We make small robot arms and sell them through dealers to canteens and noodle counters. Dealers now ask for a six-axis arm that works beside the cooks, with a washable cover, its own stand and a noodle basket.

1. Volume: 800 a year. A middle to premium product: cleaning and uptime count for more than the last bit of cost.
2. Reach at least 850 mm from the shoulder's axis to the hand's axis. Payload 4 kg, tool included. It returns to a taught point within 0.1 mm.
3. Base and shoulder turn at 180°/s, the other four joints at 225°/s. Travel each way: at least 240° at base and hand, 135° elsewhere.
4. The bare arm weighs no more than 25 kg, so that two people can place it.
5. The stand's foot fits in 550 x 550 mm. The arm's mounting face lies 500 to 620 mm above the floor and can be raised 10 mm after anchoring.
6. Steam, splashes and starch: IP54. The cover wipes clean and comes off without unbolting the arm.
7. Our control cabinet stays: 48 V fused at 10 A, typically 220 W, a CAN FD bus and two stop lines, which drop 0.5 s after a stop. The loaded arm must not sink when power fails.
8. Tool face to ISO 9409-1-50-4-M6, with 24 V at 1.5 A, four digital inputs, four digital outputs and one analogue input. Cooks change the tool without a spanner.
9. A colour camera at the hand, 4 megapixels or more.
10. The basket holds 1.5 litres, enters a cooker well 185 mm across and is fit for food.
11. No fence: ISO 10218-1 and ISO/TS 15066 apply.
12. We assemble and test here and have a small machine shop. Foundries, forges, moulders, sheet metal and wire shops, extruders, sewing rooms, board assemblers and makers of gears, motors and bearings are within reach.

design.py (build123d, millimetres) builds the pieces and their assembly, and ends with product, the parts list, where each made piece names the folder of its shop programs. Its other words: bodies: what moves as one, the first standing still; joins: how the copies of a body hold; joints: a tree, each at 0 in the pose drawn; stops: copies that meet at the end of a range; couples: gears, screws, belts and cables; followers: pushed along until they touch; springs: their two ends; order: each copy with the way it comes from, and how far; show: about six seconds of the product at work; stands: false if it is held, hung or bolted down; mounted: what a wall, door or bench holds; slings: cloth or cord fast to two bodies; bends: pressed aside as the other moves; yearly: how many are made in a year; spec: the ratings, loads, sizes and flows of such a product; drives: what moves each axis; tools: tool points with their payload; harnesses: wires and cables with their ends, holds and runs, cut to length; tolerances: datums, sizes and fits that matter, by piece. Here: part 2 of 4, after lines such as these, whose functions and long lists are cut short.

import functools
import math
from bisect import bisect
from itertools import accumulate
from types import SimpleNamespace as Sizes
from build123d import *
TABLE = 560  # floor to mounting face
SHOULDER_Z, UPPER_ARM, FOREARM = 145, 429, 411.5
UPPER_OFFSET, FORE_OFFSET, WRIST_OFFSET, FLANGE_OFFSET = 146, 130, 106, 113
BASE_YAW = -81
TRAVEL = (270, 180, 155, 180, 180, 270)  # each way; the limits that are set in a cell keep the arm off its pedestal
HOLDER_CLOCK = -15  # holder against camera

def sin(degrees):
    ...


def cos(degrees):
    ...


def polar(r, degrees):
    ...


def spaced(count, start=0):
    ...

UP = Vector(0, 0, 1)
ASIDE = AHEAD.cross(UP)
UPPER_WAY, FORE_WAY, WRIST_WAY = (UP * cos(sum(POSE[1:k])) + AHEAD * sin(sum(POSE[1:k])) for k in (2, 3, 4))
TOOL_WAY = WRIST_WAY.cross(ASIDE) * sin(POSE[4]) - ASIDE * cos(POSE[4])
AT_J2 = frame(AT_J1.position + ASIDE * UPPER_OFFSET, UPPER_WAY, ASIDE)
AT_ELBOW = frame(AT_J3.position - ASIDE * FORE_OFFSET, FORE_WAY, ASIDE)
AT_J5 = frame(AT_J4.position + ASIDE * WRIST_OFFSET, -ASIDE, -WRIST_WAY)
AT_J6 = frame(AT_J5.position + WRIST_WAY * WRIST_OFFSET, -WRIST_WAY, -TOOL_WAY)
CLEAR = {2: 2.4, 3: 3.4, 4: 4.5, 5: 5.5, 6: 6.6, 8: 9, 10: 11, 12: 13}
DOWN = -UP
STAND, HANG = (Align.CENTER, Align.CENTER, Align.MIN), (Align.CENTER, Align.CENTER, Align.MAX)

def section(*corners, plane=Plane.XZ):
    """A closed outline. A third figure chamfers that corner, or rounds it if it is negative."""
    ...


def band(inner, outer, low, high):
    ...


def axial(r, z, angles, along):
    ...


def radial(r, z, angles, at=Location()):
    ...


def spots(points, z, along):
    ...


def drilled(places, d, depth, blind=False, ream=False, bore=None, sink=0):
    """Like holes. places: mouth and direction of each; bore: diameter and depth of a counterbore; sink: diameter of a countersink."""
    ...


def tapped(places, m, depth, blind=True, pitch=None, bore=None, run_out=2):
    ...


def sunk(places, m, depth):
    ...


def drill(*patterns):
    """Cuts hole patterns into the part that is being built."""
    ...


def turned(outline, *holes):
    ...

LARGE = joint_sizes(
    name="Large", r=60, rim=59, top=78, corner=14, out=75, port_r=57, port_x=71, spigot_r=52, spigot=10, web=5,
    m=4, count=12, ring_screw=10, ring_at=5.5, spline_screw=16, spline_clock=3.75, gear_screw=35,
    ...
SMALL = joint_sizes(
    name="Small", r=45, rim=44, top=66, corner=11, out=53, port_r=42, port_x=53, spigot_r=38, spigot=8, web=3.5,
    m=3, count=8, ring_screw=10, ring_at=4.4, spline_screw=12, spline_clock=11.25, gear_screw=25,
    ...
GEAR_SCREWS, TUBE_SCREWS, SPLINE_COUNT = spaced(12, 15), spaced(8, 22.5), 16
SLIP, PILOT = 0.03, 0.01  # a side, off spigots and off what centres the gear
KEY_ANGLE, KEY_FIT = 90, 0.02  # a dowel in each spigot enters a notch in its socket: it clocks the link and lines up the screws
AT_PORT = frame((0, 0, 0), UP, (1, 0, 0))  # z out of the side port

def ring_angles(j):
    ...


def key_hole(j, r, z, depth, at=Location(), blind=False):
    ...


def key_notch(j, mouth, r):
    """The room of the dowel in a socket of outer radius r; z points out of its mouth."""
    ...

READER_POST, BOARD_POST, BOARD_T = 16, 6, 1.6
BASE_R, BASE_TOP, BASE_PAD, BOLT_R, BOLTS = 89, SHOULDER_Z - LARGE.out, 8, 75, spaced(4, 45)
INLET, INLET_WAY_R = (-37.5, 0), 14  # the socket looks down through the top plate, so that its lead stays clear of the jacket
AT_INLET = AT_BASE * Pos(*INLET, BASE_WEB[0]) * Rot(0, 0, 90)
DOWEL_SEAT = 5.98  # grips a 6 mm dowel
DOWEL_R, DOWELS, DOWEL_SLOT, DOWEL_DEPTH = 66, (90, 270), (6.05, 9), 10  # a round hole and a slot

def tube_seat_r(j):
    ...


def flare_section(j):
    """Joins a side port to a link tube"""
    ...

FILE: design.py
def flare_holes(j):
    return Sizes(ring=tapped(radial(j.spigot_r, -j.ring_at, ring_angles(j)), j.m, j.ring_screw - j.port_r + j.spigot_r + 0.3, blind=False),
                 tube=tapped(radial(tube_seat_r(j), j.flare + j.tube_lap / 2, TUBE_SCREWS), j.m, j.tube_screw - j.tube_wall + 0.6, blind=False),
                 ring_key=key_hole(j, j.spigot_r, -j.key_at, j.ring_screw - j.port_r + j.spigot_r + 1),
                 tube_key=key_hole(j, tube_seat_r(j), j.flare + j.key_at, j.tube_screw - j.tube_wall + 1.3))


def make_large_flare():
    return turned(flare_section(LARGE), *vars(flare_holes(LARGE)).values())


def make_small_flare():
    return turned(flare_section(SMALL), *vars(flare_holes(SMALL)).values())


ELBOW_TOP, ELBOW_X, ELBOW_R, ELBOW_WALL = FORE_OFFSET - LARGE.out, 70, 38, 4.5
UPPER_TUBE = UPPER_ARM - 2 * (LARGE.port_x + LARGE.flare)
FORE_TUBE = FOREARM - ELBOW_X - SMALL.port_x - SMALL.flare


def link_tube_section(j, length):
    seat, bore, lap = tube_seat_r(j), j.tube_r - j.tube_wall, j.tube_lap + 1
    return section((seat, 0, 0.5), (j.tube_r, 0), (j.tube_r, length), (seat, length, 0.5), (seat, length - lap), (bore, length - lap - 1), (bore, lap + 1), (seat, lap))


def link_tube_holes(j, length):
    return sunk([p for z in (j.tube_lap / 2, length - j.tube_lap / 2) for p in radial(j.tube_r, z, TUBE_SCREWS)], j.m, j.tube_wall + 0.3)


def tube_mouths(j, length):
    """The large tube's notches lie on opposite sides, the small one's in line."""
    return [Rot(0, 180, 0), Pos(0, 0, length) * Rot(0, 0, 180 * (j is LARGE))]


def link_tube(j, length):
    with BuildPart() as tube:
        revolve(link_tube_section(j, length), Axis.Z)
        drill(link_tube_holes(j, length))
        add([key_notch(j, mouth, j.tube_r) for mouth in tube_mouths(j, length)], mode=Mode.SUBTRACT)
    return tube.part


def make_upper_arm_tube():
    return link_tube(LARGE, UPPER_TUBE)


def make_forearm_tube():
    return link_tube(SMALL, FORE_TUBE)


def elbow_cup(wall, top):
    with BuildSketch(Plane.YZ) as cup:
        with BuildLine():
            dome = CenterArc((0, 0), ELBOW_R - wall, -90, 66)
            neck = LARGE.spigot_r - 2 if wall else LARGE.port_r
            Polyline(dome @ 1, (neck, 39 - wall), (neck, top), (0, top), dome @ 0)
        make_face()
    return cup.sketch


def elbow_skin(stock=0):
    end, seat = ELBOW_X + SMALL.tube_lap + stock, tube_seat_r(SMALL) - SLIP
    spigot = [(SMALL.tube_r, end)] if stock else [(seat, ELBOW_X), (seat, end, 0.5)]
    with BuildPart() as skin:
        revolve(elbow_cup(0, ELBOW_TOP + stock), Axis.Z)
        revolve(section((0, 0), (34, 0), (SMALL.tube_r, ELBOW_X), *spigot, (0, end), plane=Plane.ZX), Axis.X)
    return skin.part


def elbow_room(stock=0):
    end, bore = ELBOW_X + SMALL.tube_lap + stock, SMALL.tube_r - SMALL.tube_screw
    with BuildPart() as room:
        revolve(elbow_cup(ELBOW_WALL, ELBOW_TOP + stock), Axis.Z)
        revolve(section((0, 0), (34 - ELBOW_WALL, 0), (26, ELBOW_X - 12), (bore, ELBOW_X - 2), (bore, end), (0, end), plane=Plane.ZX), Axis.X)
    return room.part


def elbow_holes():
    return Sizes(ring=sunk(radial(LARGE.port_r, ELBOW_TOP - LARGE.ring_at, ring_angles(LARGE)), LARGE.m, 5.5),
                 tube=tapped(radial(tube_seat_r(SMALL), ELBOW_X + SMALL.tube_lap / 2, TUBE_SCREWS, AT_PORT), SMALL.m, 5.6, blind=False),
                 key=key_hole(SMALL, tube_seat_r(SMALL), ELBOW_X + SMALL.key_at, 6.3, AT_PORT))


def make_elbow():
    with BuildPart() as elbow:
        add(elbow_skin())
        add(elbow_room(), mode=Mode.SUBTRACT)
        with Locations((0, 0, ELBOW_TOP)):
            Cylinder(LARGE.spigot_r, LARGE.spigot + 0.5, align=HANG, mode=Mode.SUBTRACT)
            Cone(LARGE.spigot_r - 0.5, LARGE.spigot_r + 0.5, 1, align=HANG, mode=Mode.SUBTRACT)
        add(key_notch(LARGE, Pos(0, 0, ELBOW_TOP), LARGE.port_r), mode=Mode.SUBTRACT)
        drill(*vars(elbow_holes()).values())
    return elbow.part


# ---------------------------------------------------------------- end module and camera; z = 0 is the tool face
HAND_R, HAND_TOP, HAND_LOW, HAND_BORE_R, HAND_LIP_R, HAND_NECK_R = SMALL.port_r, FLANGE_OFFSET - SMALL.out, 9, 35, 31, 39
LIGHT_H, LIGHT_SLANT, FLAT_X, FITTING_Z = 5, 26, 39.5, 41
LIGHT_LOW = HAND_LOW + 0.3  # the light ring is bonded to its neck and stands clear of the tool flange, which seats on metal alone
LIGHTS, LIGHT_FACET = spaced(6), Sizes(lean=30, top=HAND_LOW + LIGHT_H - 0.5, run_out=0.2)  # behind the light ring, each light pipe's drill starts on a flat
HAND_PCR, HAND_SCREWS = 35.4, spaced(6, 30)
SOCKETS, BUTTONS = (-96, -140), (90, 130, 170)
ISO_R, ISO_PCR, ISO_RECESS_R, ISO_SCREWS = 31.5, 25, 15.75, spaced(4, 45)  # ISO 9409-1-50-4-M6
TOOL_FLANGE_TOP, TOOL_BOARD_R, TOOL_POST_R, TOOL_POSTS = 12, 30, 25.5, (20, 160, 270)
TOOL_BOARD_Z = TOOL_FLANGE_TOP + BOARD_POST
POD_X, POD_W, POD_CORNER, POD_WALL = 78, 62, 18, 2
POD_DECK, POD_TOP = (20, 25), 60
POD_POSTS, LAMP_POST, CUP_POST = [(POD_X + x, y) for x, y in (polar(26, a) for a in spaced(4, 45))], 50, 25
LAMP_Z = POD_DECK[0] - LAMP_POST
POD_LOW = LAMP_Z - BOARD_T - CUP_POST - POD_WALL
DOME_POSTS, DOME_POST = [(POD_X, -17), (POD_X, 17)], 30
CAMERA_SCREWS = [(POD_X - 10, 0), (POD_X + 10, 0)]
BRACKET_SCREWS, BRACKET_W, BRACKET_T, BRACKET_TOP = [(y, z) for y in (-9, 9) for z in (31, 44)], 28, 6.3, 49
CAMERA_LEAD_Z, WINDOW_R = 37.5, 19
# The pod is tight without the hood: foam under the rims of cup and dome and round the dome's slot, an O-ring under the bracket's foot, and a membrane to breathe by
POD_GASKET = Sizes(t=1.5, set=1, width=3)
NECK_GASKET = Sizes(t=2, w=26, h=21, hole=11.6)
FOOT_RING = Sizes(bore=10, cord=1.5, seat=13, depth=1.15)
VENT, VENT_D = (POD_X - 23.5, -9), 2
VISION_BUTTON = Vector(POD_X - 11, -POD_W / 2, 34)


def end_module_section():
    floor = HAND_TOP - SMALL.spigot - 0.5
    return section((HAND_LIP_R, HAND_LOW, 0.5), (HAND_NECK_R, HAND_LOW, 0.3), (HAND_NECK_R, HAND_LOW + LIGHT_H), (HAND_R, HAND_LOW + LIGHT_H), (HAND_R, HAND_TOP),
                   (SMALL.spigot_r, HAND_TOP, 0.5), (SMALL.spigot_r, floor), (HAND_BORE_R, floor), (HAND_BORE_R, 24), (HAND_LIP_R, 20))


def end_module_holes():
    inward = Vector(-1, 0, 0)
    return Sizes(
        flange=tapped(axial(HAND_PCR, HAND_LOW, HAND_SCREWS, UP), 3, 7.3),
        bracket=tapped([(Vector(FLAT_X, y, z), inward) for y, z in BRACKET_SCREWS], 4, 6.5, blind=False),
        lead=drilled([(Vector(FLAT_X, 0, CAMERA_LEAD_Z), inward)], 9, 5),
        fittings=tapped(radial(HAND_R, FITTING_Z, SOCKETS + BUTTONS), 8, 7.5, blind=False, pitch=0.5, bore=(12, 2.5)),
        light=drilled([(at, along * cos(LIGHT_SLANT) + UP * sin(LIGHT_SLANT)) for at, along in radial(HAND_NECK_R + 0.8, HAND_LOW + 2.1, LIGHTS)], 3, 11),  # aimed at the diodes
        ring=sunk(radial(HAND_R, HAND_TOP - SMALL.ring_at, ring_angles(SMALL)), SMALL.m, 4.5))


def facet_r(z):
    return HAND_NECK_R + (z - LIGHT_FACET.top) * math.tan(math.radians(LIGHT_FACET.lean))


def make_end_module():
    tip = LIGHT_FACET.top + LIGHT_FACET.run_out
    facet = section((facet_r(HAND_LOW), HAND_LOW), (HAND_R, HAND_LOW), (facet_r(tip), tip))
    with BuildPart() as module:
        revolve(end_module_section(), Axis.Z)
        for angle in LIGHTS:
            extrude(Rot(0, 0, angle) * facet, HAND_NECK_R / 2, both=True, mode=Mode.SUBTRACT)
        with Locations((FLAT_X + 5, 0, BRACKET_TOP)):  # seat of the camera bracket
            Box(10, 40, 45, align=HANG, mode=Mode.SUBTRACT)
        add(key_notch(SMALL, Pos(0, 0, HAND_TOP), HAND_R), mode=Mode.SUBTRACT)
        drill(*vars(end_module_holes()).values())
    return module.part


def light_ring_section():
    return band(HAND_NECK_R + 0.1, HAND_R, LIGHT_LOW, HAND_LOW + LIGHT_H)


def make_light_ring():
    return turned(light_ring_section())


def make_light_pipe():
    return turned(band(0, 1.47, -8, 0))


def tool_flange_section():
    return section((0, 6), (ISO_RECESS_R, 6), (ISO_RECESS_R, 0, 0.5), (ISO_R, 0, 0.5), (ISO_R, 4), (HAND_R, 4, -2), (HAND_R, HAND_LOW), (HAND_LIP_R - SLIP, HAND_LOW),
                   (HAND_LIP_R - SLIP, TOOL_FLANGE_TOP, 1.5), (0, TOOL_FLANGE_TOP))


def tool_flange_holes():
    return Sizes(
        tool=tapped(axial(ISO_PCR, 0, ISO_SCREWS, UP), 6, 8, run_out=1.6),
        pin=drilled(axial(ISO_PCR, 0, [0], UP), 6, 8, blind=True, ream=True),
        screws=drilled(axial(HAND_PCR, 4, HAND_SCREWS, UP), CLEAR[3], 5, bore=(6, 3.2)),
        posts=tapped(axial(TOOL_POST_R, TOOL_FLANGE_TOP, TOOL_POSTS, DOWN), 3, 7))


def make_tool_flange():
    return turned(tool_flange_section(), *vars(tool_flange_holes()).values())


def make_tool_board():
    return turned(band(0, TOOL_BOARD_R, 0, BOARD_T), drilled(axial(TOOL_POST_R, 0, TOOL_POSTS, UP), 3.2, BOARD_T))


def make_tool_socket():
    contacts = drilled(axial(1.6, 1.5, spaced(7), DOWN) + axial(0, 1.5, [0], DOWN), 0.7, 4)
    return turned(section((0, -9), (4, -9), (4, 0), (5.5, 0), (5.5, 2, 0.4), (3.4, 2), (3.4, -4), (2.7, -4), (2.7, 1.5), (0, 1.5)), contacts)


def make_button():
    return turned(section((0, -9), (4, -9), (4, 0), (5.5, 0), (5.5, 1.2, 0.4), (3.3, 1.2), (3.3, 2.4, 0.4), (0, 2.4)))


def make_button_nut():
    with BuildPart() as nut:
        with BuildSketch():
            RegularPolygon(5, 6, major_radius=False)
            Circle(4, mode=Mode.SUBTRACT)
        extrude(amount=2)
    return nut.part


def make_wire_bush():
    return turned(section((3, -5.7), (4.6, -5.7), (4.6, 0), (5.8, 0), (5.8, 1), (3, 1)))


def bracket_holes():
    inward = Vector(-1, 0, 0)
    return Sizes(
        foot=sunk([(Vector(FLAT_X + BRACKET_T, y, z), inward) for y, z in BRACKET_SCREWS], 4, BRACKET_T),
        lead=drilled([(Vector(FLAT_X, 0, CAMERA_LEAD_Z), -inward)], 9, BRACKET_T, bore=(FOOT_RING.seat, FOOT_RING.depth)),
        posts=tapped(spots(POD_POSTS + DOME_POSTS, POD_DECK[0], UP), 3, 5, blind=False),
        camera=drilled(spots(CAMERA_SCREWS, POD_DECK[0], UP), CLEAR[3], 5),
        way=drilled(spots([(POD_X - 22, 0)], POD_DECK[0], UP), 9, 5))


def bracket_outline():
    with BuildSketch() as deck:
        with Locations((POD_X, 0)):
            RectangleRounded(POD_W, POD_W, POD_CORNER)
        with Locations((FLAT_X + 10, 0)):
            Rectangle(20, BRACKET_W)
        fillet(deck.vertices().filter_by(lambda v: abs(abs(v.Y) - BRACKET_W / 2) < 0.01 and v.X > FLAT_X + 1), 7)
    return deck.sketch


def make_camera_bracket():
    with BuildPart() as bracket:
        extrude(Pos(0, 0, POD_DECK[0]) * bracket_outline(), BRACKET_TOP - POD_DECK[0])
        with Locations((FLAT_X + BRACKET_T, 0, POD_DECK[1])):
            Box(80, 80, 30, align=(Align.MIN, Align.CENTER, Align.MIN), mode=Mode.SUBTRACT)
        drill(*vars(bracket_holes()).values())
    return bracket.part


def pod_body(low, high, grow, edge):
    """A drafted length of the camera pod from its deck at low, grown all round, with its far edge rounded."""
    with BuildPart() as body:
        with BuildSketch(Plane.XY.offset(low)), Locations((POD_X, 0)):
            RectangleRounded(POD_W + 2 * grow, POD_W + 2 * grow, POD_CORNER + grow)
        extrude(amount=high - low + math.copysign(1, high - low) * grow)
        draft(body.faces().filter_by(Axis.Z, reverse=True), Plane((0, 0, low), z_dir=(0, 0, high - low)), 1)
        fillet(body.edges().group_by(Axis.Z)[-(high > low)], edge + grow)
    return body.part


def cup_body(grow=0):
    return pod_body(POD_DECK[0] - POD_GASKET.set, POD_LOW, grow, 3)


def make_camera_cup():
    with BuildPart() as cup:
        add(cup_body())
        add(cup_body(-POD_WALL), mode=Mode.SUBTRACT)
        drill(drilled(spots([(POD_X, 0)], POD_LOW, UP), 2 * WINDOW_R, POD_WALL), drilled(spots(POD_POSTS, POD_LOW, UP), CLEAR[3], POD_WALL),
              drilled(spots([VENT], POD_LOW, UP), VENT_D, POD_WALL))
    return cup.part


def dome_body(grow=0):
    with BuildPart() as body:
        add(pod_body(POD_DECK[1] + POD_GASKET.set, POD_TOP, grow, 14))
        with Locations(*((x, y, POD_DECK[1] + DOME_POST + POD_WALL + grow) for x, y in DOME_POSTS)):  # the screws' wells
            Cone(3.3 - grow, 3.8 - grow, 8, align=STAND, mode=Mode.SUBTRACT)
    return body.part


def vision_hole():
    return drilled([(VISION_BUTTON, Vector(0, 1, 0))], 8.1, 3, bore=(12, 0.5))


def dome_slot():
    """Open to the rim, so that the dome comes down over the laid wires."""
    low, top = POD_DECK[1], CAMERA_LEAD_Z + 5
    return section((-5.5, low), (5.5, low), (4.5, top, -4), (-4.5, top, -4), plane=Plane.YZ.offset(POD_X - POD_W / 2))


def make_camera_dome(moulded=False):
    with BuildPart() as dome:
        add(dome_body())
        add(dome_body(-POD_WALL), mode=Mode.SUBTRACT)
        extrude(dome_slot(), 2 * POD_WALL, both=True, mode=Mode.SUBTRACT)
        drill(drilled(spots(DOME_POSTS, POD_DECK[1] + DOME_POST, UP), CLEAR[3], POD_WALL))
        if not moulded:
            drill(vision_hole())
    return dome.part


def make_pod_gasket():
    with BuildPart() as gasket:
        with BuildSketch():
            RectangleRounded(POD_W, POD_W, POD_CORNER)
            RectangleRounded(POD_W - 2 * POD_GASKET.width, POD_W - 2 * POD_GASKET.width, POD_CORNER - POD_GASKET.width, mode=Mode.SUBTRACT)
        extrude(amount=POD_GASKET.t)
    return gasket.part


def make_neck_gasket():
    """Its origin lies on the deck."""
    with BuildPart() as gasket:
        with BuildSketch():
            RectangleRounded(NECK_GASKET.w, NECK_GASKET.h, 1, align=(Align.CENTER, Align.MIN))
            with Locations((0, CAMERA_LEAD_Z - POD_DECK[1])):
                Circle(NECK_GASKET.hole / 2, mode=Mode.SUBTRACT)
        extrude(amount=NECK_GASKET.t)
    return gasket.part


def make_vent_membrane():
    return turned(band(0, 2.5, 0, 0.3))


def make_camera():
    with BuildPart() as camera:
        Box(29, 29, 30, align=HANG)
        revolve(section((0, -30), (12, -30), (12, -44), (9, -44), (9, -70, 1), (6, -70), (5, -68), (0, -68)), Axis.Z)
        drill(drilled(spots([(x - POD_X, y) for x, y in CAMERA_SCREWS], 0, DOWN), 3, 6.5))
    return camera.part


def make_ring_light():
    with BuildPart() as lamp:
        with BuildSketch():
            RectangleRounded(46, 46, 6)
            Circle(11, mode=Mode.SUBTRACT)
        extrude(amount=-BOARD_T)
        with Locations((0, 0, -BOARD_T)), PolarLocations(15.5, 12):
            Box(3.5, 2.8, 1.8, align=HANG)
        drill(drilled(spots([(x - POD_X, y) for x, y in POD_POSTS], 0, DOWN), 3.2, BOARD_T))
    return lamp.part


def make_camera_window():
    return turned(band(0, WINDOW_R + 3, 0, 2))


HOOD_WALL, HOOD_LOW, HOOD_COLLAR, HOOD_LIP, HOOD_NECK, HOOD_REACH, HOOD_BLEND = 2, 4, 59, 68, 55, 101, 30
HOOD_CLEAR_R = 48.5  # the collar ends 1.5 under J6's gap ring, and the roof rises outside the cuff
HOOD_GRIP = 0.85  # it is moulded this much smaller than the hand


def hood_body(grow):
    """The hood's inside, or grown by its wall its outside."""
    roof, shoulder = HOOD_LIP - HOOD_WALL + grow, HOOD_COLLAR - HOOD_WALL + grow
    top, r = (shoulder, HAND_R + grow) if grow > 0 else (HOOD_LIP + 5, HAND_R - HOOD_GRIP)
    with BuildPart() as body:
        with BuildSketch(Plane.XY.offset(POD_LOW - 1.7 - grow)), Locations((POD_X, 0)):
            RectangleRounded(POD_W + 2 * grow, POD_W + 2 * grow, POD_CORNER + grow)
        extrude(amount=POD_TOP - POD_LOW + 1.7 + 2 * grow)
        fillet(body.edges().group_by(Axis.Z)[-1], 14 + grow)
        fillet(body.edges().group_by(Axis.Z)[0], 1.5 + grow)
        with Locations(Plane(VISION_BUTTON + (0, 3, 0), z_dir=(0, -1, 0))):  # blister over the vision button
            Cone(7.5 + grow / 2, 5.7 + grow / 2, 4.9 + grow * 0.7, align=STAND)
        with BuildSketch(Plane.XY.offset(HOOD_LOW + 3 - grow)) as neck:
            with Locations(((HOOD_REACH + grow) / 2, 0)):
                RectangleRounded(HOOD_REACH + grow, HOOD_NECK + 2 * grow, 15 + grow)
            Circle(r - 0.3)
            fillet(neck.vertices().filter_by(lambda v: abs(v.Y) > 1 and v.X < r), HOOD_BLEND - grow)  # the neck blends into the collar
        extrude(amount=roof - HOOD_LOW - 3 + grow)
        fillet(body.edges().group_by(Axis.Z)[-1], 0.5 + grow)
        with Locations((0, 0, shoulder)):
            foot = HOOD_CLEAR_R + 0.6 * (HOOD_WALL - grow)
            Cone(foot, foot + 7, 12, align=STAND, mode=Mode.SUBTRACT)
        revolve(section((0, HOOD_LOW - grow), (r, HOOD_LOW - grow, -2 - grow), (r, top), (0, top)), Axis.Z)
    return body.part


def hood_room():
    with BuildPart() as room:
        add(hood_body(-0.05))
        Cylinder(ISO_R + 1, 20)
        with Locations((POD_X, 0, POD_LOW)):
            Cylinder(WINDOW_R + 1, 16)
    return room.part


def hood_holes():
    return drilled(radial(HAND_R + HOOD_WALL, FITTING_Z, SOCKETS), 10, 4)


def make_hood(moulded=False):
    with BuildPart() as hood:
        add(hood_body(HOOD_WALL))
        add(hood_room(), mode=Mode.SUBTRACT)
        if not moulded:
            drill(hood_holes())
    return hood.part


# ---------------------------------------------------------------- tool changer, holder and basket; z = 0 is the tool face
MASTER_T, STUB_R, STUB_END, ADAPTER_END = 7, 14, -20, -24.5
KNOB_Z, KNOB_ANGLE = -14.5, -80
WEEP_Z, WEEP_ANGLE = -12, -62  # a small hole beside the knob drains the socket
ADAPTER_PCR, ADAPTER_SCREWS = 23, spaced(4, 45)
HOLDER_T, HOLDER_W, HOLDER_X = 7.94, 80, (-42, 38)
HOLDER_LOW = ADAPTER_END - HOLDER_T
BAR_X, BAR_Z, BAR_D, BAR_L, BAR_FLATS = -33, -48, 16, 114, 14
BLOCK_W, BLOCK_L = 16, 50
BAR_SCREWS, LINK_SCREWS = (-19, 19), (-5, 5)
LINK_T, LINK_W, LINK_X, LINK_LEAN, LINK_L = 4.76, 22, -60, 7, 90
LINK_TOP = BAR_Z - BAR_FLATS / 2
AT_LINK = Pos(LINK_X, 0, LINK_TOP - LINK_T) * Rot(0, LINK_LEAN, 0)  # inner corner of the drop link
LUG_T, LUG_SCREWS, TONGUE_W, TONGUE_END, FORK_GAP, FORK_ROOT = 7.94, (-59, -76), 17, 18.5, 8, 3.2  # the lug's tongue lies in the fork of the bar
GRIP_R, GRIP_ENDS, GRIP_ROLL = 9.5, (-8, 177), -9  # a solid bar, which holds no liquid over the food
BEAD_L, NECK_L, NECK_R = 3, 2, 9  # the bar ends in a bead
AT_GRIP = Pos(-50, 0, -135) * Rot(0, 45, 0)  # x along the bar
AT_HANDLE = AT_GRIP * Rot(GRIP_ROLL, 0, 0)
GRIP_SCREW, GRIP_SPOT = -2, (8, 1)
GRIP_DOWELS, GRIP_DOWEL_D, GRIP_DOWEL_L = (4.5, 14), 4, 16  # reamed through fork and tongue from the far side, they carry the basket's moment
CLAMP_L, CLAMP_W, CLAMP_H, CLAMPS = 20, 35, 24, (Pos(114, 0, 0), Pos(148, 0, 0) * Rot(180, 0, 0))
HANDLE_D, RIM_R, RIM_D, RIB_D = 3.5, 79.5, 7, 2.5
AT_BASKET = Pos(268, 0, -6) * Rot(0, -24, 0)  # rim's middle, from the bar
MESH_R, MESH_DEPTH, MESH_TAPER, MESH_CORNER, MESH_WIRE = 76.95, 122, 6, 52, 0.6
MESH_TOP, RIB_TOP, HANDLE_END = -2.15, -3.35, -60
STAY_R, STAY_T, STAY_ARC, STAY_Z = RIM_R - RIM_D / 2, 1.52, 36, (-25, 1)  # the handle plate is seam welded to the rim, and both wires along it
AT_STAY = Pos(-RIM_R, 0, 0) * Rot(0, -MESH_TAPER, 0) * Pos(RIM_R, 0, 0)


def master_section():
    return section((0, STUB_END), (STUB_R - SLIP, STUB_END, 1), (STUB_R - SLIP, -MASTER_T), (ISO_R, -MASTER_T, 0.5), (ISO_R, 0, 0.5),
                   (ISO_RECESS_R - SLIP, 0), (ISO_RECESS_R - SLIP, 5, 0.5), (0, 5))


def master_holes():
    return Sizes(screws=drilled(axial(ISO_PCR, -MASTER_T, ISO_SCREWS, UP), CLEAR[6], MASTER_T, bore=(11, 3.5)),
                 pin=drilled(axial(ISO_PCR, -MASTER_T, [0], UP), DOWEL_SEAT, MASTER_T, ream=True),
                 lock=drilled(radial(STUB_R, KNOB_Z, [KNOB_ANGLE + HOLDER_CLOCK]), 5.1, 5, blind=True))


def make_changer_master():
    return turned(master_section(), *vars(master_holes()).values())


def adapter_section():
    return section((STUB_R, ADAPTER_END, 0.5), (ISO_R, ADAPTER_END, 0.5), (ISO_R, -MASTER_T, 0.5), (STUB_R, -MASTER_T, 0.5))


def adapter_holes():
    return Sizes(screws=tapped(axial(ADAPTER_PCR, ADAPTER_END, ADAPTER_SCREWS, UP), 5, 10),
                 pin=drilled(axial(ISO_PCR, -MASTER_T, [-HOLDER_CLOCK], DOWN), 6.1, 8, blind=True),
                 weep=drilled(radial(ISO_R, WEEP_Z, [WEEP_ANGLE]), 2, ISO_R - STUB_R + 0.5),
                 knob=tapped(radial(ISO_R, KNOB_Z, [KNOB_ANGLE]), 5, ISO_R - STUB_R + 0.5, blind=False))


def make_changer_adapter():
    return turned(adapter_section(), *vars(adapter_holes()).values())


def make_lock_knob():
    with BuildPart() as knob:
        revolve(section((0, -25), (2.5, -25, 0.4), (2.5, 0), (7.5, 0, 1), (7.5, 10, -2), (0, 10)), Axis.Z)
        with Locations((0, 0, 5)), PolarLocations(8, 12):
            Cylinder(1.1, 10, mode=Mode.SUBTRACT)
    return knob.part


def holder_outline():
    return section((HOLDER_X[0], -HOLDER_W / 2, -2), (HOLDER_X[1], -HOLDER_W / 2, 12), (HOLDER_X[1], HOLDER_W / 2, 12), (HOLDER_X[0], HOLDER_W / 2, -2), plane=Plane.XY)


def holder_holes():
    return Sizes(adapter=drilled(axial(ADAPTER_PCR, ADAPTER_END, ADAPTER_SCREWS, DOWN), CLEAR[5], HOLDER_T),
                 bar=tapped(spots([(BAR_X, y) for y in BAR_SCREWS + LINK_SCREWS], ADAPTER_END, DOWN), 4, HOLDER_T, blind=False))


def make_holder_plate():
    with BuildPart() as plate:
        extrude(Pos(0, 0, HOLDER_LOW) * holder_outline(), HOLDER_T)
        drill(*vars(holder_holes()).values())
    return plate.part


def stack_holes(top, depth):
    return drilled(spots([(BAR_X, y) for y in BAR_SCREWS + LINK_SCREWS], top, DOWN), CLEAR[4], depth)


BLOCK_H = HOLDER_LOW - BAR_Z - BAR_FLATS / 2


def make_spacer_block():
    with BuildPart() as block:
        with Locations((BAR_X, 0, HOLDER_LOW)):
            Box(BLOCK_W, BLOCK_L, BLOCK_H, align=HANG)
        drill(stack_holes(HOLDER_LOW, BLOCK_H))
    return block.part


def make_cross_bar():
    with BuildPart() as bar:
        with Locations((BAR_X, 0, BAR_Z)):
            Cylinder(BAR_D / 2, BAR_L, rotation=(90, 0, 0))
            with Locations(*((0, 0, side * (BAR_FLATS / 2 + 1)) for side in (-1, 1))):
                Box(BAR_D, BLOCK_L + 1, 2, mode=Mode.SUBTRACT)
        drill(stack_holes(BAR_Z + BAR_FLATS / 2, BAR_FLATS))
    return bar.part


def on_link(x, z):
    """A point by the drop link's leg, in the plane of the holder."""
    p = Plane(AT_LINK).from_local_coords((x, 0, z))
    return p.X, p.Z


def link_places(x):
    return [(Plane(AT_LINK).from_local_coords((x, 0, z)), Plane(AT_LINK).x_dir) for z in LUG_SCREWS]


def drop_link_holes():
    return [drilled(spots([(BAR_X, y) for y in LINK_SCREWS], LINK_TOP, DOWN), CLEAR[4], LINK_T), drilled(link_places(-LINK_T), CLEAR[4], LINK_T)]


LINK_BEND_R, LINK_TIP = 6, BAR_X + 9


def make_drop_link():
    heel = (LINK_X - LINK_T * math.tan(math.radians(45 - LINK_LEAN / 2)), LINK_TOP, -LINK_BEND_R - LINK_T)
    with BuildPart() as link:
        extrude(section((LINK_TIP, LINK_TOP), heel, on_link(-LINK_T, -LINK_L), on_link(0, -LINK_L), (*on_link(0, 0), -LINK_BEND_R), (LINK_TIP, LINK_TOP - LINK_T)), LINK_W / 2, both=True)
        drill(*drop_link_holes())
    return link.part


def lug_outline():
    def on_grip(x, z):
        p = Plane(AT_GRIP).from_local_coords((x, 0, z))
        return p.X, p.Z

    half = TONGUE_W / 2
    return section(on_link(0, LUG_SCREWS[0] + 7), on_link(0, LUG_SCREWS[1] - 7), on_link(9, LUG_SCREWS[1] - 7), on_grip(3, -half), (*on_grip(TONGUE_END, -half), 1),
                   (*on_grip(TONGUE_END, half), 1), on_grip(GRIP_ENDS[0], half), on_link(12, LUG_SCREWS[0] + 5))


def grip_places(xs, y, at=AT_GRIP):
    return [(Plane(at).from_local_coords((x, y, 0)), Plane(at).y_dir * -math.copysign(1, y)) for x in xs]


def lug_holes():
    return [tapped(link_places(0), 4, 6.5), tapped(grip_places([GRIP_SCREW], -LUG_T / 2), 4, LUG_T, blind=False),
            drilled(grip_places(GRIP_DOWELS, LUG_T / 2), GRIP_DOWEL_D - KEY_FIT, LUG_T, ream=True)]


def make_tube_lug():
    with BuildPart() as lug:
        extrude(lug_outline(), LUG_T / 2, both=True)
        drill(*lug_holes())
    return lug.part


def grip_holes():
    """In the bar's own frame, with z along it."""
    own = AT_PORT.inverse()
    tops = [Plane(own * Rot(GRIP_ROLL, 0, 0) * place) for place in CLAMPS]
    return Sizes(screw=drilled(grip_places([GRIP_SCREW], -GRIP_R, own), CLEAR[4], GRIP_R - FORK_GAP / 2, bore=GRIP_SPOT),
                 dowels=drilled(grip_places(GRIP_DOWELS, GRIP_R, own), GRIP_DOWEL_D - KEY_FIT, GRIP_DOWEL_L + 0.7, blind=True, ream=True),
                 clamps=tapped([(top.from_local_coords((0, 0, GRIP_R)), -top.z_dir) for top in tops], 3, 7))


def grip_section():
    return section((0, GRIP_ENDS[0]), (GRIP_R, GRIP_ENDS[0], 0.5), (GRIP_R, GRIP_ENDS[1], 0.5), (0, GRIP_ENDS[1]))


def make_holder_bar():
    bead = GRIP_ENDS[1] - BEAD_L
    with BuildPart() as bar:
        revolve(grip_section(), Axis.Z)
        revolve(band(NECK_R, GRIP_R, bead - NECK_L, bead), Axis.Z, mode=Mode.SUBTRACT)
        with BuildSketch(Plane.YZ), Locations((0, TONGUE_END + FORK_ROOT)):  # the fork is open at both sides, and drains past the tongue
            RectangleRounded(FORK_GAP, 40, FORK_ROOT, align=(Align.CENTER, Align.MAX))
        extrude(amount=GRIP_R + 1, both=True, mode=Mode.SUBTRACT)
        drill(*vars(grip_holes()).values())
    return bar.part


def clamp_outline():
    """Across the bar: cheeks over the handle's wires, two ears beside the screw."""
    y, gap = CLAMP_W / 2, GRIP_R + HANDLE_D + 0.1
    half = [(gap, GRIP_R, -5), (gap, -5), (y, -5), (y, 9), (10.5, CLAMP_H - 6, -5), (10.5, CLAMP_H), (7.2, CLAMP_H), (7.2, CLAMP_H - 8, -3.5)]
    return section(*half, *((-c[0], *c[1:]) for c in half[::-1]), plane=Plane.YZ)


def clamp_holes():
    return [drilled(spots([(0, 0)], CLAMP_H - 8, DOWN), CLEAR[3], 7),
            tapped([(Vector(0, side * CLAMP_W / 2, 0), Vector(0, -side, 0)) for side in (-1, 1)], 4, 4.5, blind=False)]


def make_handle_clamp():
    with BuildPart() as clamp:
        extrude(clamp_outline(), CLAMP_L / 2, both=True)
        drill(*clamp_holes())
    return clamp.part


def mesh_wall(z, off):
    """A point off the basket's sloping wall."""
    return MESH_R + z * math.tan(math.radians(MESH_TAPER)) + off / cos(MESH_TAPER), z

def handle_path():
    """Corners and bend radii of the wire: up the basket's inside, along the bar, over it and back."""
    y = GRIP_R + HANDLE_D / 2
    inside = lambda z: Plane(AT_BASKET * AT_STAY).from_local_coords((-math.sqrt((STAY_R - STAY_T - HANDLE_D / 2) ** 2 - y * y), y, z))
    leg = [(inside(HANDLE_END), 0), (inside(12), 6), (Vector(172, y, -16), 6), (Vector(164, y, 0), 6), (Vector(98, y, 0), 6), (Vector(85, y, 13), y - 3)]
    return leg + [(Vector(p.X, -p.Y, p.Z), r) for p, r in leg[::-1]]


def rib_path():
    """Down the basket's outside, round a corner under it, and up again."""
    (r0, z0), (r1, z1) = mesh_wall(RIB_TOP, RIB_D / 2), mesh_wall(-MESH_DEPTH - RIB_D / 2, RIB_D / 2)
    bend = MESH_CORNER + RIB_D / 2
    return [(Vector(r0, 0, z0), 0), (Vector(r1, 0, z1), bend), (Vector(0, 0, z1), 10), (Vector(0, r1, z1), bend), (Vector(0, r0, z0), 0)]


def bent_wire(path, d):
    with BuildPart() as wire:
        with BuildLine() as middle:
            here = path[0][0]
            for (before, _), (corner, r), (after, _) in zip(path, path[1:], path[2:]):
                a, b = (corner - before).normalized(), (after - corner).normalized()
                back = r * math.tan(math.radians(a.get_angle(b) / 2))
                Line(here, corner - a * back)
                TangentArc(corner - a * back, here := corner + b * back, tangent=a)
            Line(here, path[-1][0])
        with BuildSketch(Plane(path[0][0], z_dir=path[1][0] - path[0][0])):
            Circle(d / 2)
        sweep(path=middle.wire())
    return wire.part


def make_basket_handle():
    return bent_wire(handle_path(), HANDLE_D)


def make_handle_plate():
    with BuildPart() as plate:
        revolve(Rot(0, 0, 180 - STAY_ARC / 2) * band(STAY_R - STAY_T, STAY_R, *STAY_Z), Axis.Z, STAY_ARC)
    return plate.part


def make_basket_rib():
    return bent_wire(rib_path(), RIB_D)


def make_basket_rim():
    with BuildPart() as rim:
        Torus(RIM_R, RIM_D / 2)
    return rim.part


def make_basket_mesh():
    def corner(off):
        return (*mesh_wall(-MESH_DEPTH - off, off), -MESH_CORNER - off)

    warps = [extrude(section(mesh_wall(MESH_TOP, 0), corner(0), (r, -MESH_DEPTH), (r, MESH_WIRE - MESH_DEPTH), corner(-MESH_WIRE), mesh_wall(MESH_TOP, -MESH_WIRE)), MESH_WIRE / 2, both=True) for r in (2, 12)]
    wires = [Rot(0, 0, a) * warps[k % 8 > 0].solid() for k, a in enumerate(spaced(96))]
    guide = FilletPolyline(mesh_wall(-5, -MESH_WIRE), corner(-MESH_WIRE)[:2], (3, MESH_WIRE - MESH_DEPTH), radius=MESH_CORNER - MESH_WIRE)
    for r, z, _ in (guide.wire() @ (k / 35) for k in range(36)):
        wires.append(revolve(band(r - MESH_WIRE / 2, r + MESH_WIRE / 2, z - MESH_WIRE / 2, z + MESH_WIRE / 2), Axis.Z).solid())
    return Part(wires)


# ---------------------------------------------------------------- pedestal
PLATE_T, PLATE_SIDE, PLATE_CUT, MID_TOP = 15.88, 260, 60, TABLE - 135
EDGE_BREAK = 0.5  # on both faces of plates and collars
COLUMN_R, COLUMNS, POST_D, LEG_D = 135, spaced(3, -90), 45, 30
FOOT_T, FOOT_SIDE, FOOT_CUT, ANCHOR_R = 19.05, 400, 90, 220
COLLAR_W, COLLAR_H, COLLAR_NOSE, COLLAR_BACK, COLLAR_SLIT = 54, 26, 33, 38, 1.6
COLLAR_SCREWS, PINCH_X = [(-29, -18), (-29, 18)], 27
RAIL_X, RAIL_W, RAIL_H, RAIL_SCREWS = 61, 12, 20, (-71, -29, 13, 55)  # two rails stiffen the middle plate beside the jack
JACK_SCREWS, JACK_FOOT = [(x, y) for x in (-24, 24) for y in (-50, 38)], 10
JACK_HEAD_R, JACK_HEAD_T, JACK_HEAD_SCREWS = 23, 12, [(-16, 0), (16, 0)]
JACK_STROKE, JACK_LEAD, WORM, WORM_RATIO, WHEEL_R, WHEEL_H = 12, 4, Vector(0, -25, 57), 16, 18.8, 20
SPARE_HOLES = {6.6: [(-110, 12), (113, 4), (92, -19), (58, -92)], 5: [(-89, 35), (-84, 52), (138, 47), (96, -3)]}
POST_L, LEG_L = TABLE - PLATE_T - MID_TOP, MID_TOP - PLATE_T - FOOT_T
POST_KEY = Sizes(af=14.1, depth=12, pilot=14.5, pilot_depth=16)  # a 14 mm key in its head draws each post down with 50 N m, 21 kN
AT_COLUMNS = [Rot(0, 0, a) * Pos(COLUMN_R, 0, 0) for a in COLUMNS]
COLLAR_SPOTS = [tuple((c * Pos(x, y, 0)).position)[:2] for c in AT_COLUMNS for x, y in COLLAR_SCREWS]


def triangle(side, cut):
    """Equilateral, with its corners cut."""
    reach = (side + 2 * cut) / math.sqrt(3) - cut * cos(30)
    return section(*(tuple(Vector(reach, y).rotate(Axis.Z, a))[:2] for a in COLUMNS for y in (-cut / 2, cut / 2)), plane=Plane.XY)


def pedestal_plate(outline, thickness, holes):
    """Its top lies at z = 0."""
    with BuildPart() as plate:
        extrude(outline, thickness, dir=DOWN)
        chamfer(plate.faces().filter_by(Axis.Z).edges(), EDGE_BREAK)
        drill(*holes)
    return plate.part


def open_holes(points, d, thickness):
    """Holes through a plate that a hand can reach: drilled from the top, and countersunk at both mouths."""
    sink = d + 2 * EDGE_BREAK
    return [drilled(spots(points, 0, DOWN), d, thickness, sink=sink), drilled(spots(points, -thickness, UP), d, 2 * EDGE_BREAK, sink=sink)]


def top_plate_holes():
    return [
        tapped(axial(BOLT_R, -PLATE_T, [BASE_YAW + a for a in BOLTS], UP), 10, PLATE_T, blind=False),
        drilled(axial(DOWEL_R, -PLATE_T, [BASE_YAW + a for a in DOWELS], UP), DOWEL_SEAT, PLATE_T, ream=True),
        drilled(spots(JACK_HEAD_SCREWS, 0, DOWN), CLEAR[6], PLATE_T, bore=(12, 6.5)),
        tapped(spots(COLLAR_SPOTS, -PLATE_T, UP), 6, 10.5),
        *(holes for d, points in SPARE_HOLES.items() for holes in open_holes(points, d, PLATE_T))]


def top_plate_outline():
    with BuildSketch() as plate:
        add(triangle(PLATE_SIDE, PLATE_CUT))
        with Locations(tuple(AT_INLET.position)[:2]):
            Circle(INLET_WAY_R, mode=Mode.SUBTRACT)
    return plate.sketch


def make_top_plate():
    return pedestal_plate(top_plate_outline(), PLATE_T, top_plate_holes())


def middle_plate_holes():
    return [
        drilled(axial(COLUMN_R, 0, COLUMNS, DOWN), CLEAR[12], PLATE_T),
        drilled(spots([(x, y) for x in (-RAIL_X, RAIL_X) for y in RAIL_SCREWS], 0, DOWN), CLEAR[6], PLATE_T, bore=(12, 6.5)),
        tapped(spots(JACK_SCREWS, 0, DOWN), 6, PLATE_T, blind=False),
        tapped(spots(COLLAR_SPOTS, 0, DOWN), 6, PLATE_T, blind=False)]


def make_middle_plate():
    return pedestal_plate(triangle(PLATE_SIDE, PLATE_CUT), PLATE_T, middle_plate_holes())


def foot_plate_holes():
    return [tapped(spots(COLLAR_SPOTS, 0, DOWN), 6, 11), *open_holes([polar(ANCHOR_R, a) for a in COLUMNS], 14, FOOT_T)]


def make_foot_plate():
    return pedestal_plate(triangle(FOOT_SIDE, FOOT_CUT), FOOT_T, foot_plate_holes())


def post_section():
    return section((0, 0), (POST_D / 2 - SLIP, 0, 0.5), (POST_D / 2 - SLIP, POST_L, 0.5), (0, POST_L))


def post_holes():
    return tapped(spots([(0, 0)], 0, UP), 12, 26)


def make_post():
    with BuildPart() as post:
        revolve(post_section(), Axis.Z)
        drill(post_holes(), drilled(spots([(0, 0)], POST_L, DOWN), POST_KEY.pilot, POST_KEY.pilot_depth, blind=True))
        with BuildSketch(Plane.XY.offset(POST_L)):
            RegularPolygon(POST_KEY.af / 2, 6, major_radius=False)
        extrude(amount=-POST_KEY.depth, mode=Mode.SUBTRACT)
    return post.part


def leg_holes():
    return tapped(spots([(0, 0)], LEG_L, DOWN), 12, 26)


def leg_section():
    return section((0, 0), (LEG_D / 2, 0, 1), (LEG_D / 2, LEG_L, 1), (0, LEG_L))


def make_leg():
    return turned(leg_section(), leg_holes())


def collar_outline():
    y = COLLAR_W / 2
    return section((-COLLAR_BACK, -y, -6), (COLLAR_NOSE, -y, -8), (COLLAR_NOSE, y, -8), (-COLLAR_BACK, y, -6), plane=Plane.XY)


def collar_holes():
    across = Vector(0, -1, 0)
    return Sizes(screws=drilled(spots(COLLAR_SCREWS, COLLAR_H, DOWN), CLEAR[6], COLLAR_H),
                 head=drilled([(Vector(PINCH_X, COLLAR_W / 2, COLLAR_H / 2), across)], CLEAR[5], COLLAR_W / 2 - 0.5, bore=(9.5, 10)),
                 pinch=tapped([(Vector(PINCH_X, -COLLAR_W / 2, COLLAR_H / 2), -across)], 5, COLLAR_W / 2 - 0.5, blind=False, bore=(9.5, 10)))


def split_collar(bore):
    with BuildPart() as collar:
        extrude(collar_outline(), COLLAR_H, dir=UP)
        Cylinder(bore / 2, COLLAR_H, align=STAND, mode=Mode.SUBTRACT)
        chamfer(collar.faces().filter_by(Axis.Z).edges(), EDGE_BREAK)
        Box(COLLAR_NOSE + 1, COLLAR_SLIT, COLLAR_H, align=(Align.MIN, Align.CENTER, Align.MIN), mode=Mode.SUBTRACT)
        drill(*vars(collar_holes()).values())
    return collar.part


def make_post_collar():
    return split_collar(POST_D)


def make_leg_collar():
    return split_collar(LEG_D)


RAIL_ENDS = (RAIL_SCREWS[0] - 8, RAIL_SCREWS[-1] + 8)


def rail_holes():
    return tapped(spots([(0, y) for y in RAIL_SCREWS], 0, DOWN), 6, 13)


def make_rail():
    with BuildPart() as rail:
        with Locations((0, sum(RAIL_ENDS) / 2, 0)):
            Box(RAIL_W, RAIL_ENDS[1] - RAIL_ENDS[0], RAIL_H, align=HANG)
        drill(rail_holes())
    return rail.part


# The jack trims the arm's height to the cooker: with the three upper collars slack it lifts the top plate along the posts, and they are drawn shut again.
def make_jack_case():
    with BuildPart() as case:
        with BuildSketch(), Locations((0, -6)):
            RectangleRounded(64, 104, 6)
        extrude(amount=JACK_FOOT)
        with BuildSketch(), Locations((0, -8)):
            RectangleRounded(60, 64, 10)
        extrude(amount=76)
        with Locations(Location(WORM, (0, 90, 0))):
            Cylinder(15, 84)
            Cylinder(6.05, 84, mode=Mode.SUBTRACT)
        with Locations((0, 0, JACK_FOOT)):
            Cylinder(10.05, POST_L, align=STAND, mode=Mode.SUBTRACT)
        with Locations((0, 0, WORM.Z)):
            Cylinder(WHEEL_R + 0.05, WHEEL_H + 0.1, mode=Mode.SUBTRACT)
            Box(14, -WORM.Y, 8, align=(Align.CENTER, Align.MAX, Align.CENTER), mode=Mode.SUBTRACT)
        drill(drilled(spots(JACK_SCREWS, 0, UP), CLEAR[6], JACK_FOOT))
    return case.part


def make_jack_wheel():
    """The worm wheel is the spindle's nut; teeth and threads are left out"""
    return turned(band(10.05, WHEEL_R, WORM.Z - WHEEL_H / 2, WORM.Z + WHEEL_H / 2))


def make_jack_worm():
    with BuildPart() as worm:
        with Locations(Location(WORM, (0, 90, 0))):
            Cylinder(6, 130)
        with Locations(*(WORM + (x, y, 0) for x in (-58, 58) for y in (-6, 6))):  # flats for a 10 mm spanner
            Box(14, 2, 12, mode=Mode.SUBTRACT)
    return worm.part


def make_jack_spindle():
    head = POST_L - JACK_HEAD_T
    return turned(section((0, JACK_FOOT), (10, JACK_FOOT), (10, head), (JACK_HEAD_R, head), (JACK_HEAD_R, POST_L), (0, POST_L)), drilled(spots(JACK_HEAD_SCREWS, POST_L, DOWN), 6, JACK_HEAD_T))


# ---------------------------------------------------------------- jacket
# The jacket is a tube of flat-cut panels, shaped round each knuckle, with one zip from end to end. It rides on the knuckles and is fast nowhere:
# the hem hangs free and turns with the shoulder, and the hand turns under the cuff, so that J1 and J6 wind no cloth.
# It is sewn untwisted for the middle of each joint's travel. At J2 to J5 cloth and zip have the spare length that the joint's whole travel winds round it;
# of this spare cloth only the main folds are drawn
CLOTH, EASE, SEAM_ALLOWANCE, CASING = 1.5, 0.06, 6, 20  # silicone-coated stretch knit; hem and cuff are drawn without their turn-ups
WOUND = {2: ("Shoulder", "Upper arm", 63, 29), 3: ("Elbow", "Forearm", 63, 38), 4: ("Forearm", "Wrist", 48, 19), 5: ("Wrist", "Cuff", 48, 19)}  # joint: sleeves, radius, gap between the knuckles
SPARE_CLOTH = {(a, b): math.hypot(math.radians(TRAVEL[n - 1]) * r, gap) - gap for n, (a, b, r, gap) in WOUND.items()}
SEAM_SLANT = 0.42  # steepest slope of the cloth at a cross seam
DRAPE = 6  # the cloth bridges what is shorter
ZIP_W, ZIP_T = 12, 1.5
ZIP_WAY = {0: 192, 2: 180, 8: 180, 12: 214.5, 29: 214.5, 31: 245, 33: 300, 36: 340, 40: 345, 42: 360, 44: 390, 52: 400, 56: 430, 59: 450, 66: 520}  # ring: angle at which the zip crosses it
LOWER_SEAMS, UPPER_SEAMS = Plane(UP * TABLE, ASIDE, ASIDE.cross(UP)), Plane(AT_J2.position, UPPER_WAY, UPPER_WAY.cross(ASIDE))
# Each sleeve lies about a plane that holds its two seams. A row is a ring across the sleeve: its middle in that plane,
# the sleeve's heading there, and its radius every 30 degrees from the left seam.
SLEEVES = {
    "Skirt": (LOWER_SEAMS, [
        (0, 15, 90, (84, 88, 84, 86, 88, 87, 92, 93, 82, 69, 63, 72)),
        (0, 30, 90, (78, 78, 73, 76, 79, 75, 79, 80, 73, 67, 70, 78)),
    ]),
    "Shoulder": (LOWER_SEAMS, [
        (0, 48, 90, (74, 70, 68, 68, 69, 69, 64, 69, 69, 69, 75, 78)),
        (0, 72, 84, (71, 66, 65, 64, 62, 64, 63, 60, 66, 70, 78, 78)),
        (0, 99, 64.5, (77, 71, 65, 63, 63, 68, 70, 68, 66, 69, 74, 78)),
        (0, 125, 49.8, (91, 81, 68, 64, 67, 76, 83, 76, 67, 67, 74, 86)),
        (0, 141, 43.2, (98, 86, 70, 64, 68, 82, 93, 82, 69, 67, 74, 91)),
        (4, 152, 37.8, (91, 91, 68, 64, 71, 84, 98, 85, 71, 65, 74, 95)),
        (20, 150, 31.1, (100, 103, 76, 63, 67, 71, 86, 76, 67, 63, 76, 105)),
        (45, 148, 16.1, (92, 102, 80, 65, 64, 68, 73, 68, 64, 63, 65, 95)),
        (67, 145, 0, (97, 107, 88, 65, 63, 64, 66, 64, 58, 63, 64, 77)),
    ]),
    "Upper arm": (UPPER_SEAMS, [
        (0, -66, 90, (65, 64, 63, 65, 77, 97, 102, 83, 65, 64, 65, 65)),
        (0, -50, 82.7, (69, 65, 64, 64, 75, 95, 100, 84, 66, 64, 65, 66)),
        (0, -21, 70.2, (67, 68, 66, 66, 71, 97, 107, 91, 69, 65, 65, 67)),
        (0, 3, 61.1, (73, 72, 68, 66, 74, 105, 116, 102, 72, 65, 66, 69)),
        (10, 13, 55.5, (88, 84, 71, 65, 74, 103, 113, 100, 73, 64, 70, 83)),
        (25, 18, 50, (100, 96, 72, 62, 75, 98, 106, 94, 72, 63, 77, 95)),
        (60, 15, 38.7, (84, 104, 64, 64, 75, 85, 83, 73, 66, 66, 74, 100)),
        (98, 5, 20.8, (84, 68, 57, 56, 62, 67, 59, 53, 51, 58, 74, 96)),
        (125, 0, 0, (58, 52, 49, 50, 55, 57, 50, 45, 45, 51, 59, 63)),
        (160, 0, 0, (49, 46, 45, 46, 48, 48, 47, 45, 44, 47, 51, 51)),
        (190, 0, 0, (49, 45, 44, 45, 47, 47, 45, 44, 44, 47, 49, 49)),
        (220, 0, 0, (54, 46, 43, 44, 46, 47, 45, 43, 43, 47, 55, 65)),
        (255, 0, 0, (54, 47, 43, 43, 44, 45, 44, 43, 44, 48, 53, 57)),
    ]),
    "Elbow": (UPPER_SEAMS, [
        (290, 0, 0, (57, 49, 45, 44, 45, 45, 45, 45, 46, 50, 57, 61)),
        (325, 0, 0, (63, 56, 52, 51, 51, 51, 51, 50, 51, 57, 66, 70)),
        (352, 2, -21.7, (103, 81, 69, 61, 58, 59, 59, 57, 57, 65, 77, 88)),
        (383, 5, -39.2, (97, 114, 73, 63, 68, 77, 76, 72, 65, 65, 73, 107)),
        (408, 5, -49.5, (114, 101, 76, 64, 71, 90, 92, 84, 68, 63, 75, 100)),
        (422, 5, -53.8, (99, 86, 72, 66, 73, 95, 103, 91, 70, 65, 71, 87)),
        (429, -6, -60, (81, 76, 69, 66, 71, 90, 101, 88, 69, 65, 69, 77)),
        (429, -30, -70.9, (70, 69, 67, 65, 67, 73, 87, 73, 67, 65, 67, 69)),
        (429, -52, -82.3, (65, 62, 64, 64, 64, 65, 65, 66, 65, 65, 65, 65)),
        (429, -66, -90, (62, 63, 64, 64, 63, 63, 66, 64, 64, 64, 64, 64)),
    ]),
    "Forearm": (Plane(AT_ELBOW.position, FORE_WAY, FORE_WAY.cross(ASIDE)), [
        (0, 56, -90, (64, 64, 65, 63, 63, 62, 63, 63, 63, 63, 63, 63)),
        (0, 26, -76.5, (70, 66, 60, 58, 56, 56, 57, 56, 54, 56, 60, 64)),
        (5, -2, -61.3, (84, 70, 60, 52, 48, 48, 49, 50, 47, 46, 53, 67)),
        (38, -6, -47.9, (62, 59, 56, 49, 45, 55, 57, 53, 42, 41, 41, 51)),
        (70, -2, -30, (42, 47, 52, 48, 43, 42, 43, 40, 38, 36, 35, 38)),
        (100, 0, 0, (34, 41, 46, 45, 40, 36, 35, 36, 37, 35, 33, 31)),
        (140, 0, 0, (35, 38, 43, 49, 41, 35, 33, 34, 35, 34, 33, 33)),
        (180, 0, 0, (34, 36, 38, 44, 40, 35, 33, 32, 31, 33, 33, 33)),
        (220, 0, 0, (34, 39, 48, 45, 38, 34, 31, 33, 33, 33, 33, 33)),
        (260, 0, 0, (34, 39, 43, 40, 36, 33, 33, 34, 35, 35, 33, 33)),
        (300, 0, 0, (35, 37, 37, 37, 36, 35, 36, 37, 37, 37, 36, 35)),
        (335, 0, 0, (38, 39, 40, 40, 41, 44, 45, 45, 43, 42, 40, 39)),
        (357, -3, 22.5, (45, 45, 44, 44, 48, 77, 80, 71, 46, 46, 45, 46)),
        (384, -8, 40.2, (63, 59, 52, 46, 56, 90, 103, 89, 53, 47, 52, 59)),
        (404, -8, 50, (76, 69, 55, 50, 55, 71, 81, 75, 58, 50, 55, 68)),
        (411, 2, 57.7, (75, 68, 56, 51, 53, 61, 66, 64, 57, 52, 54, 67)),
        (411, 28, 73.9, (61, 58, 56, 53, 52, 52, 53, 54, 53, 51, 50, 53)),
        (411.5, 50, 90, (55, 59, 59, 54, 50, 47, 48, 49, 48, 48, 48, 50)),
    ]),
    "Wrist": (Plane(AT_J5.position, WRIST_WAY, WRIST_WAY.cross(ASIDE)), [
        (0, -50, 90, (62, 59, 52, 49, 48, 47, 46, 47, 47, 48, 51, 58)),
        (-6, -38, 77.9, (71, 73, 48, 51, 52, 53, 52, 53, 50, 48, 48, 76)),
        (-8, -18, 61.1, (76, 78, 55, 55, 56, 60, 61, 60, 53, 47, 55, 80)),
        (-8, -2, 50.4, (72, 68, 54, 55, 60, 67, 72, 67, 57, 50, 53, 67)),
        (8, 1, 39.5, (64, 60, 55, 54, 56, 60, 63, 60, 54, 52, 56, 61)),
        (32, 0, 19.8, (54, 53, 52, 51, 51, 51, 50, 51, 53, 55, 56, 55)),
        (50, 0, 0, (50, 48, 48, 49, 48, 48, 48, 49, 54, 60, 58, 53)),
    ]),
    "Cuff": (Plane(AT_J6.position, WRIST_WAY, TOOL_WAY.cross(WRIST_WAY)), [
        (-50, 0, 0, (62, 59, 53, 49, 48, 47, 46, 47, 47, 48, 50, 57)),
        (-40, 8, -9.6, (64, 66, 50, 50, 51, 54, 54, 53, 50, 48, 48, 69)),
        (-23, 10, -23.9, (64, 74, 61, 50, 53, 58, 61, 58, 52, 48, 57, 78)),
        (-11, 10, -32.6, (72, 74, 59, 51, 54, 62, 68, 62, 54, 50, 58, 80)),
        (-1, 10, -38.8, (73, 67, 54, 51, 57, 67, 75, 67, 56, 51, 56, 70)),
        (0, -6, -48, (71, 64, 54, 50, 53, 60, 64, 59, 52, 51, 57, 67)),
        (0, -32, -69.2, (53, 52, 51, 49, 49, 51, 51, 51, 49, 49, 51, 53)),
        (0, -51, -90, (47, 47, 47, 47, 47, 47, 47, 47, 47, 47, 47, 47)),
    ]),
}
# A fold: start, middle and end of its crest, from the middle of the mounting face; its height; its half width.
FOLDS = [
    # elbow
    ((-324, 40, 464), (-260, 22, 466), (-179, 65, 438), 6, 4.5),
    ((-314, 66, 561), (-265, 60, 551), (-216, 71, 526), 4, 4),
    ((-304, 41, 548), (-248, 53, 531), (-197, 74, 503), 4.5, 4),
    ((-277, 32, 532), (-231, 52, 514), (-190, 65, 488), 4, 4),
    ((-289, 26, 515), (-247, 38, 507), (-203, 52, 486), 3.5, 4),
    ((-312, 34, 488), (-272, 25, 501), (-233, 37, 494), 4, 4.5),
    ((-303, 28, 475), (-266, 23, 481), (-223, 29, 475), 2.5, 4),
    ((-273, 84, 564), (-218, 87, 545), (-168, 106, 480), 5, 4),
    ((-247, 105, 564), (-199, 108, 549), (-150, 117, 470), 5, 4),
    ((-183, 126, 552), (-166, 118, 535), (-152, 112, 509), 3, 4),
    ((-342, 92, 523), (-338, 83, 549), (-320, 76, 564), 3, 4),
    ((-345, 95, 515), (-328, 73, 510), (-306, 33, 510), 3, 4),
    # upper arm
    ((-288, 42, 406), (-251, 10, 378), (-201, -9, 365), 4, 5),
    ((-251, 6, 337), (-201, -11, 361), (-153, 34, 354), 5.5, 4),
    ((-255, 12, 317), (-214, -30, 307), (-151, -38, 307), 5.5, 5),
    ((-136, -15, 311), (-172, -59, 283), (-210, -81, 223), 6, 4.5),
    ((-188, -44, 302), (-201, -46, 284), (-211, -47, 259), 3, 4),
    ((-108, -53, 265), (-142, -97, 242), (-171, -128, 213), 4, 5),
    ((-95, -6, 234), (-95, -118, 198), (-139, -174, 151), 9, 6),
    ((-217, -98, 142), (-195, -119, 152), (-172, -159, 182), 4, 4),
    ((-228, -83, 180), (-203, -109, 193), (-166, -143, 205), 3, 6),
    ((-212, -104, 133), (-188, -136, 120), (-164, -163, 111), 4, 4),
    ((-148, -145, 201), (-155, -174, 160), (-160, -167, 115), 3, 7),
    # shoulder
    ((-83, -14, 242), (-56, -71, 221), (-16, -75, 194), 10, 7),
    ((-23, -9, 238), (14, -53, 230), (59, -11, 226), 3, 6),
    ((57, -21, 225), (15, -65, 167), (-23, -58, 86), 8, 6.5),
    ((62, -31, 183), (13, -66, 125), (-44, -48, 51), 6, 4.5),
    ((57, -39, 158), (42, -54, 109), (34, -60, 70), 4, 5),
    ((-81, -115, 192), (-64, -122, 158), (-43, -103, 122), 5, 6),
    ((-95, -139, 118), (-62, -109, 107), (-23, -58, 86), 4, 5),
    ((-55, -37, 43), (-57, -62, 25), (-54, -77, 12), 5, 4),
    ((-74, 5, 33), (-75, -42, 21), (-71, -59, 12), 4, 4),
    # forearm
    ((-152, 113, 510), (-97, 54, 491), (-49, -19, 458), 4, 4),
    ((-113, 110, 519), (-110, 85, 506), (-101, 61, 494), 3, 4),
    ((-90, 73, 513), (-86, 46, 498), (-76, 22, 482), 3, 4),
    ((-67, 36, 506), (-62, 6, 485), (-52, -14, 466), 3, 4),
    ((-52, 58, 512), (-41, -14, 493), (-38, -35, 460), 5, 4),
    ((-153, 110, 489), (-126, 89, 476), (-94, 52, 461), 3, 4),
    # wrist
    ((7, -308, 497), (6, -281, 462), (-7, -262, 440), 4, 4),
    ((-53, -213, 405), (-19, -249, 427), (14, -266, 439), 4, 4),
    ((48, -337, 502), (64, -334, 509), (83, -324, 511), 2.5, 4),
    ((-39, -215, 396), (-13, -242, 415), (13, -250, 423), 3, 4),
    ((-10, -277, 569), (-4, -295, 554), (5, -307, 522), 2.5, 5),
    # far side
    ((-330, 115, 445), (-266, 147, 434), (-179, 96, 430), 6, 4.5),
    ((-319, 136, 547), (-271, 180, 525), (-219, 217, 494), 4, 4),
    ((-285, 178, 499), (-236, 205, 479), (-192, 206, 454), 4, 4),
    ((-319, 140, 463), (-279, 170, 466), (-238, 191, 457), 4, 4.5),
    ((-276, 154, 550), (-220, 212, 519), (-168, 210, 455), 5, 4),
    ((-291, 92, 392), (-253, 78, 358), (-202, 76, 339), 4, 5),
    ((-252, 35, 328), (-202, 74, 335), (-153, 34, 354), 5.5, 4),
    ((-255, 13, 316), (-215, 37, 285), (-150, 33, 283), 5.5, 5),
    ((-136, 17, 300), (-172, 27, 253), (-211, -18, 199), 6, 4.5),
    ((-106, -14, 250), (-140, 7, 202), (-171, -10, 165), 4, 5),
    ((-81, 19, 230), (-50, 47, 175), (-6, 64, 138), 6, 7),
    ((63, 30, 206), (26, 61, 114), (-13, 75, 25), 6, 6.5),
    ((68, 18, 163), (25, 61, 70), (-44, -48, 51), 6, 4.5),
    ((-151, 232, 483), (-94, 158, 466), (-44, 57, 438), 4, 4),
    ((-86, 162, 493), (-82, 148, 474), (-71, 119, 459), 3, 4),
    ((-50, 88, 506), (-35, 79, 470), (-32, 45, 439), 5, 4),
]
PEAK = ((53, -259, 593), 20, 15)  # corner of the cuff's seam: foot, height, half width


def mix(*terms):
    """Sum of (weight, point) pairs."""
    return tuple(sum(w * p[k] for w, p in terms) for k in range(3))


@functools.cache
def rings():
    """All rows from hem to cuff: middle, direction of the left seam, the plane's normal, twist so far, radii."""
    out, twist = [], 0
    for plane, rows in SLEEVES.values():
        for k, (x, y, heading, radii) in enumerate(rows):
            left = plane.y_dir * cos(heading) - plane.x_dir * sin(heading)
            if out and k == 0:
                twist += math.degrees(math.atan2(left.dot(Vector(out[-1][2])), left.dot(Vector(out[-1][1]))))
            out.append((tuple(plane.from_local_coords((x, y, 0)) - UP * TABLE), tuple(left), tuple(plane.z_dir), twist, radii))
    return out


def sleeve_rings(name):
    """First and last ring of a sleeve. It runs on to the next one's first."""
    first = sum(len(SLEEVES[n][1]) for n in list(SLEEVES)[: list(SLEEVES).index(name)])
    return first, min(first + len(SLEEVES[name][1]), len(rings()) - 1)


@functools.cache
def on_ring(k, angle):
    middle, left, normal, twist, radii = rings()[k]
    j, s = divmod((angle - twist) % 360 / 30, 1)
    weights = (-s * (1 - s) ** 2, 3 * s**3 - 5 * s * s + 2, -3 * s**3 + 4 * s * s + s, s * s * (s - 1))
    r = sum(w * radii[(int(j) + m - 1) % 12] for m, w in enumerate(weights)) / 2
    return mix((1, middle), (r * cos(angle - twist), left), (r * sin(angle - twist), normal))


@functools.cache
def grain(k, angle):
    """Direction in which the cloth runs through a ring. It meets a cross seam nearly square."""
    a, p, b = (on_ring(min(max(k + m, 0), len(rings()) - 1), angle) for m in (-1, 0, 1))
    back, on = math.dist(a, p) or 1e9, math.dist(p, b) or 1e9
    u, v = on / back / (back + on), back / on / (back + on)
    way = Vector(mix((-u, a), (u - v, p), (v, b)))
    if any(k in sleeve_rings(name) for name in SLEEVES):
        heading = Vector(rings()[k][1]).cross(Vector(rings()[k][2]))
        slant = way - heading * way.dot(heading)
        way = heading + slant * (SEAM_SLANT / math.hypot(SEAM_SLANT, slant.length))
    return tuple(way)
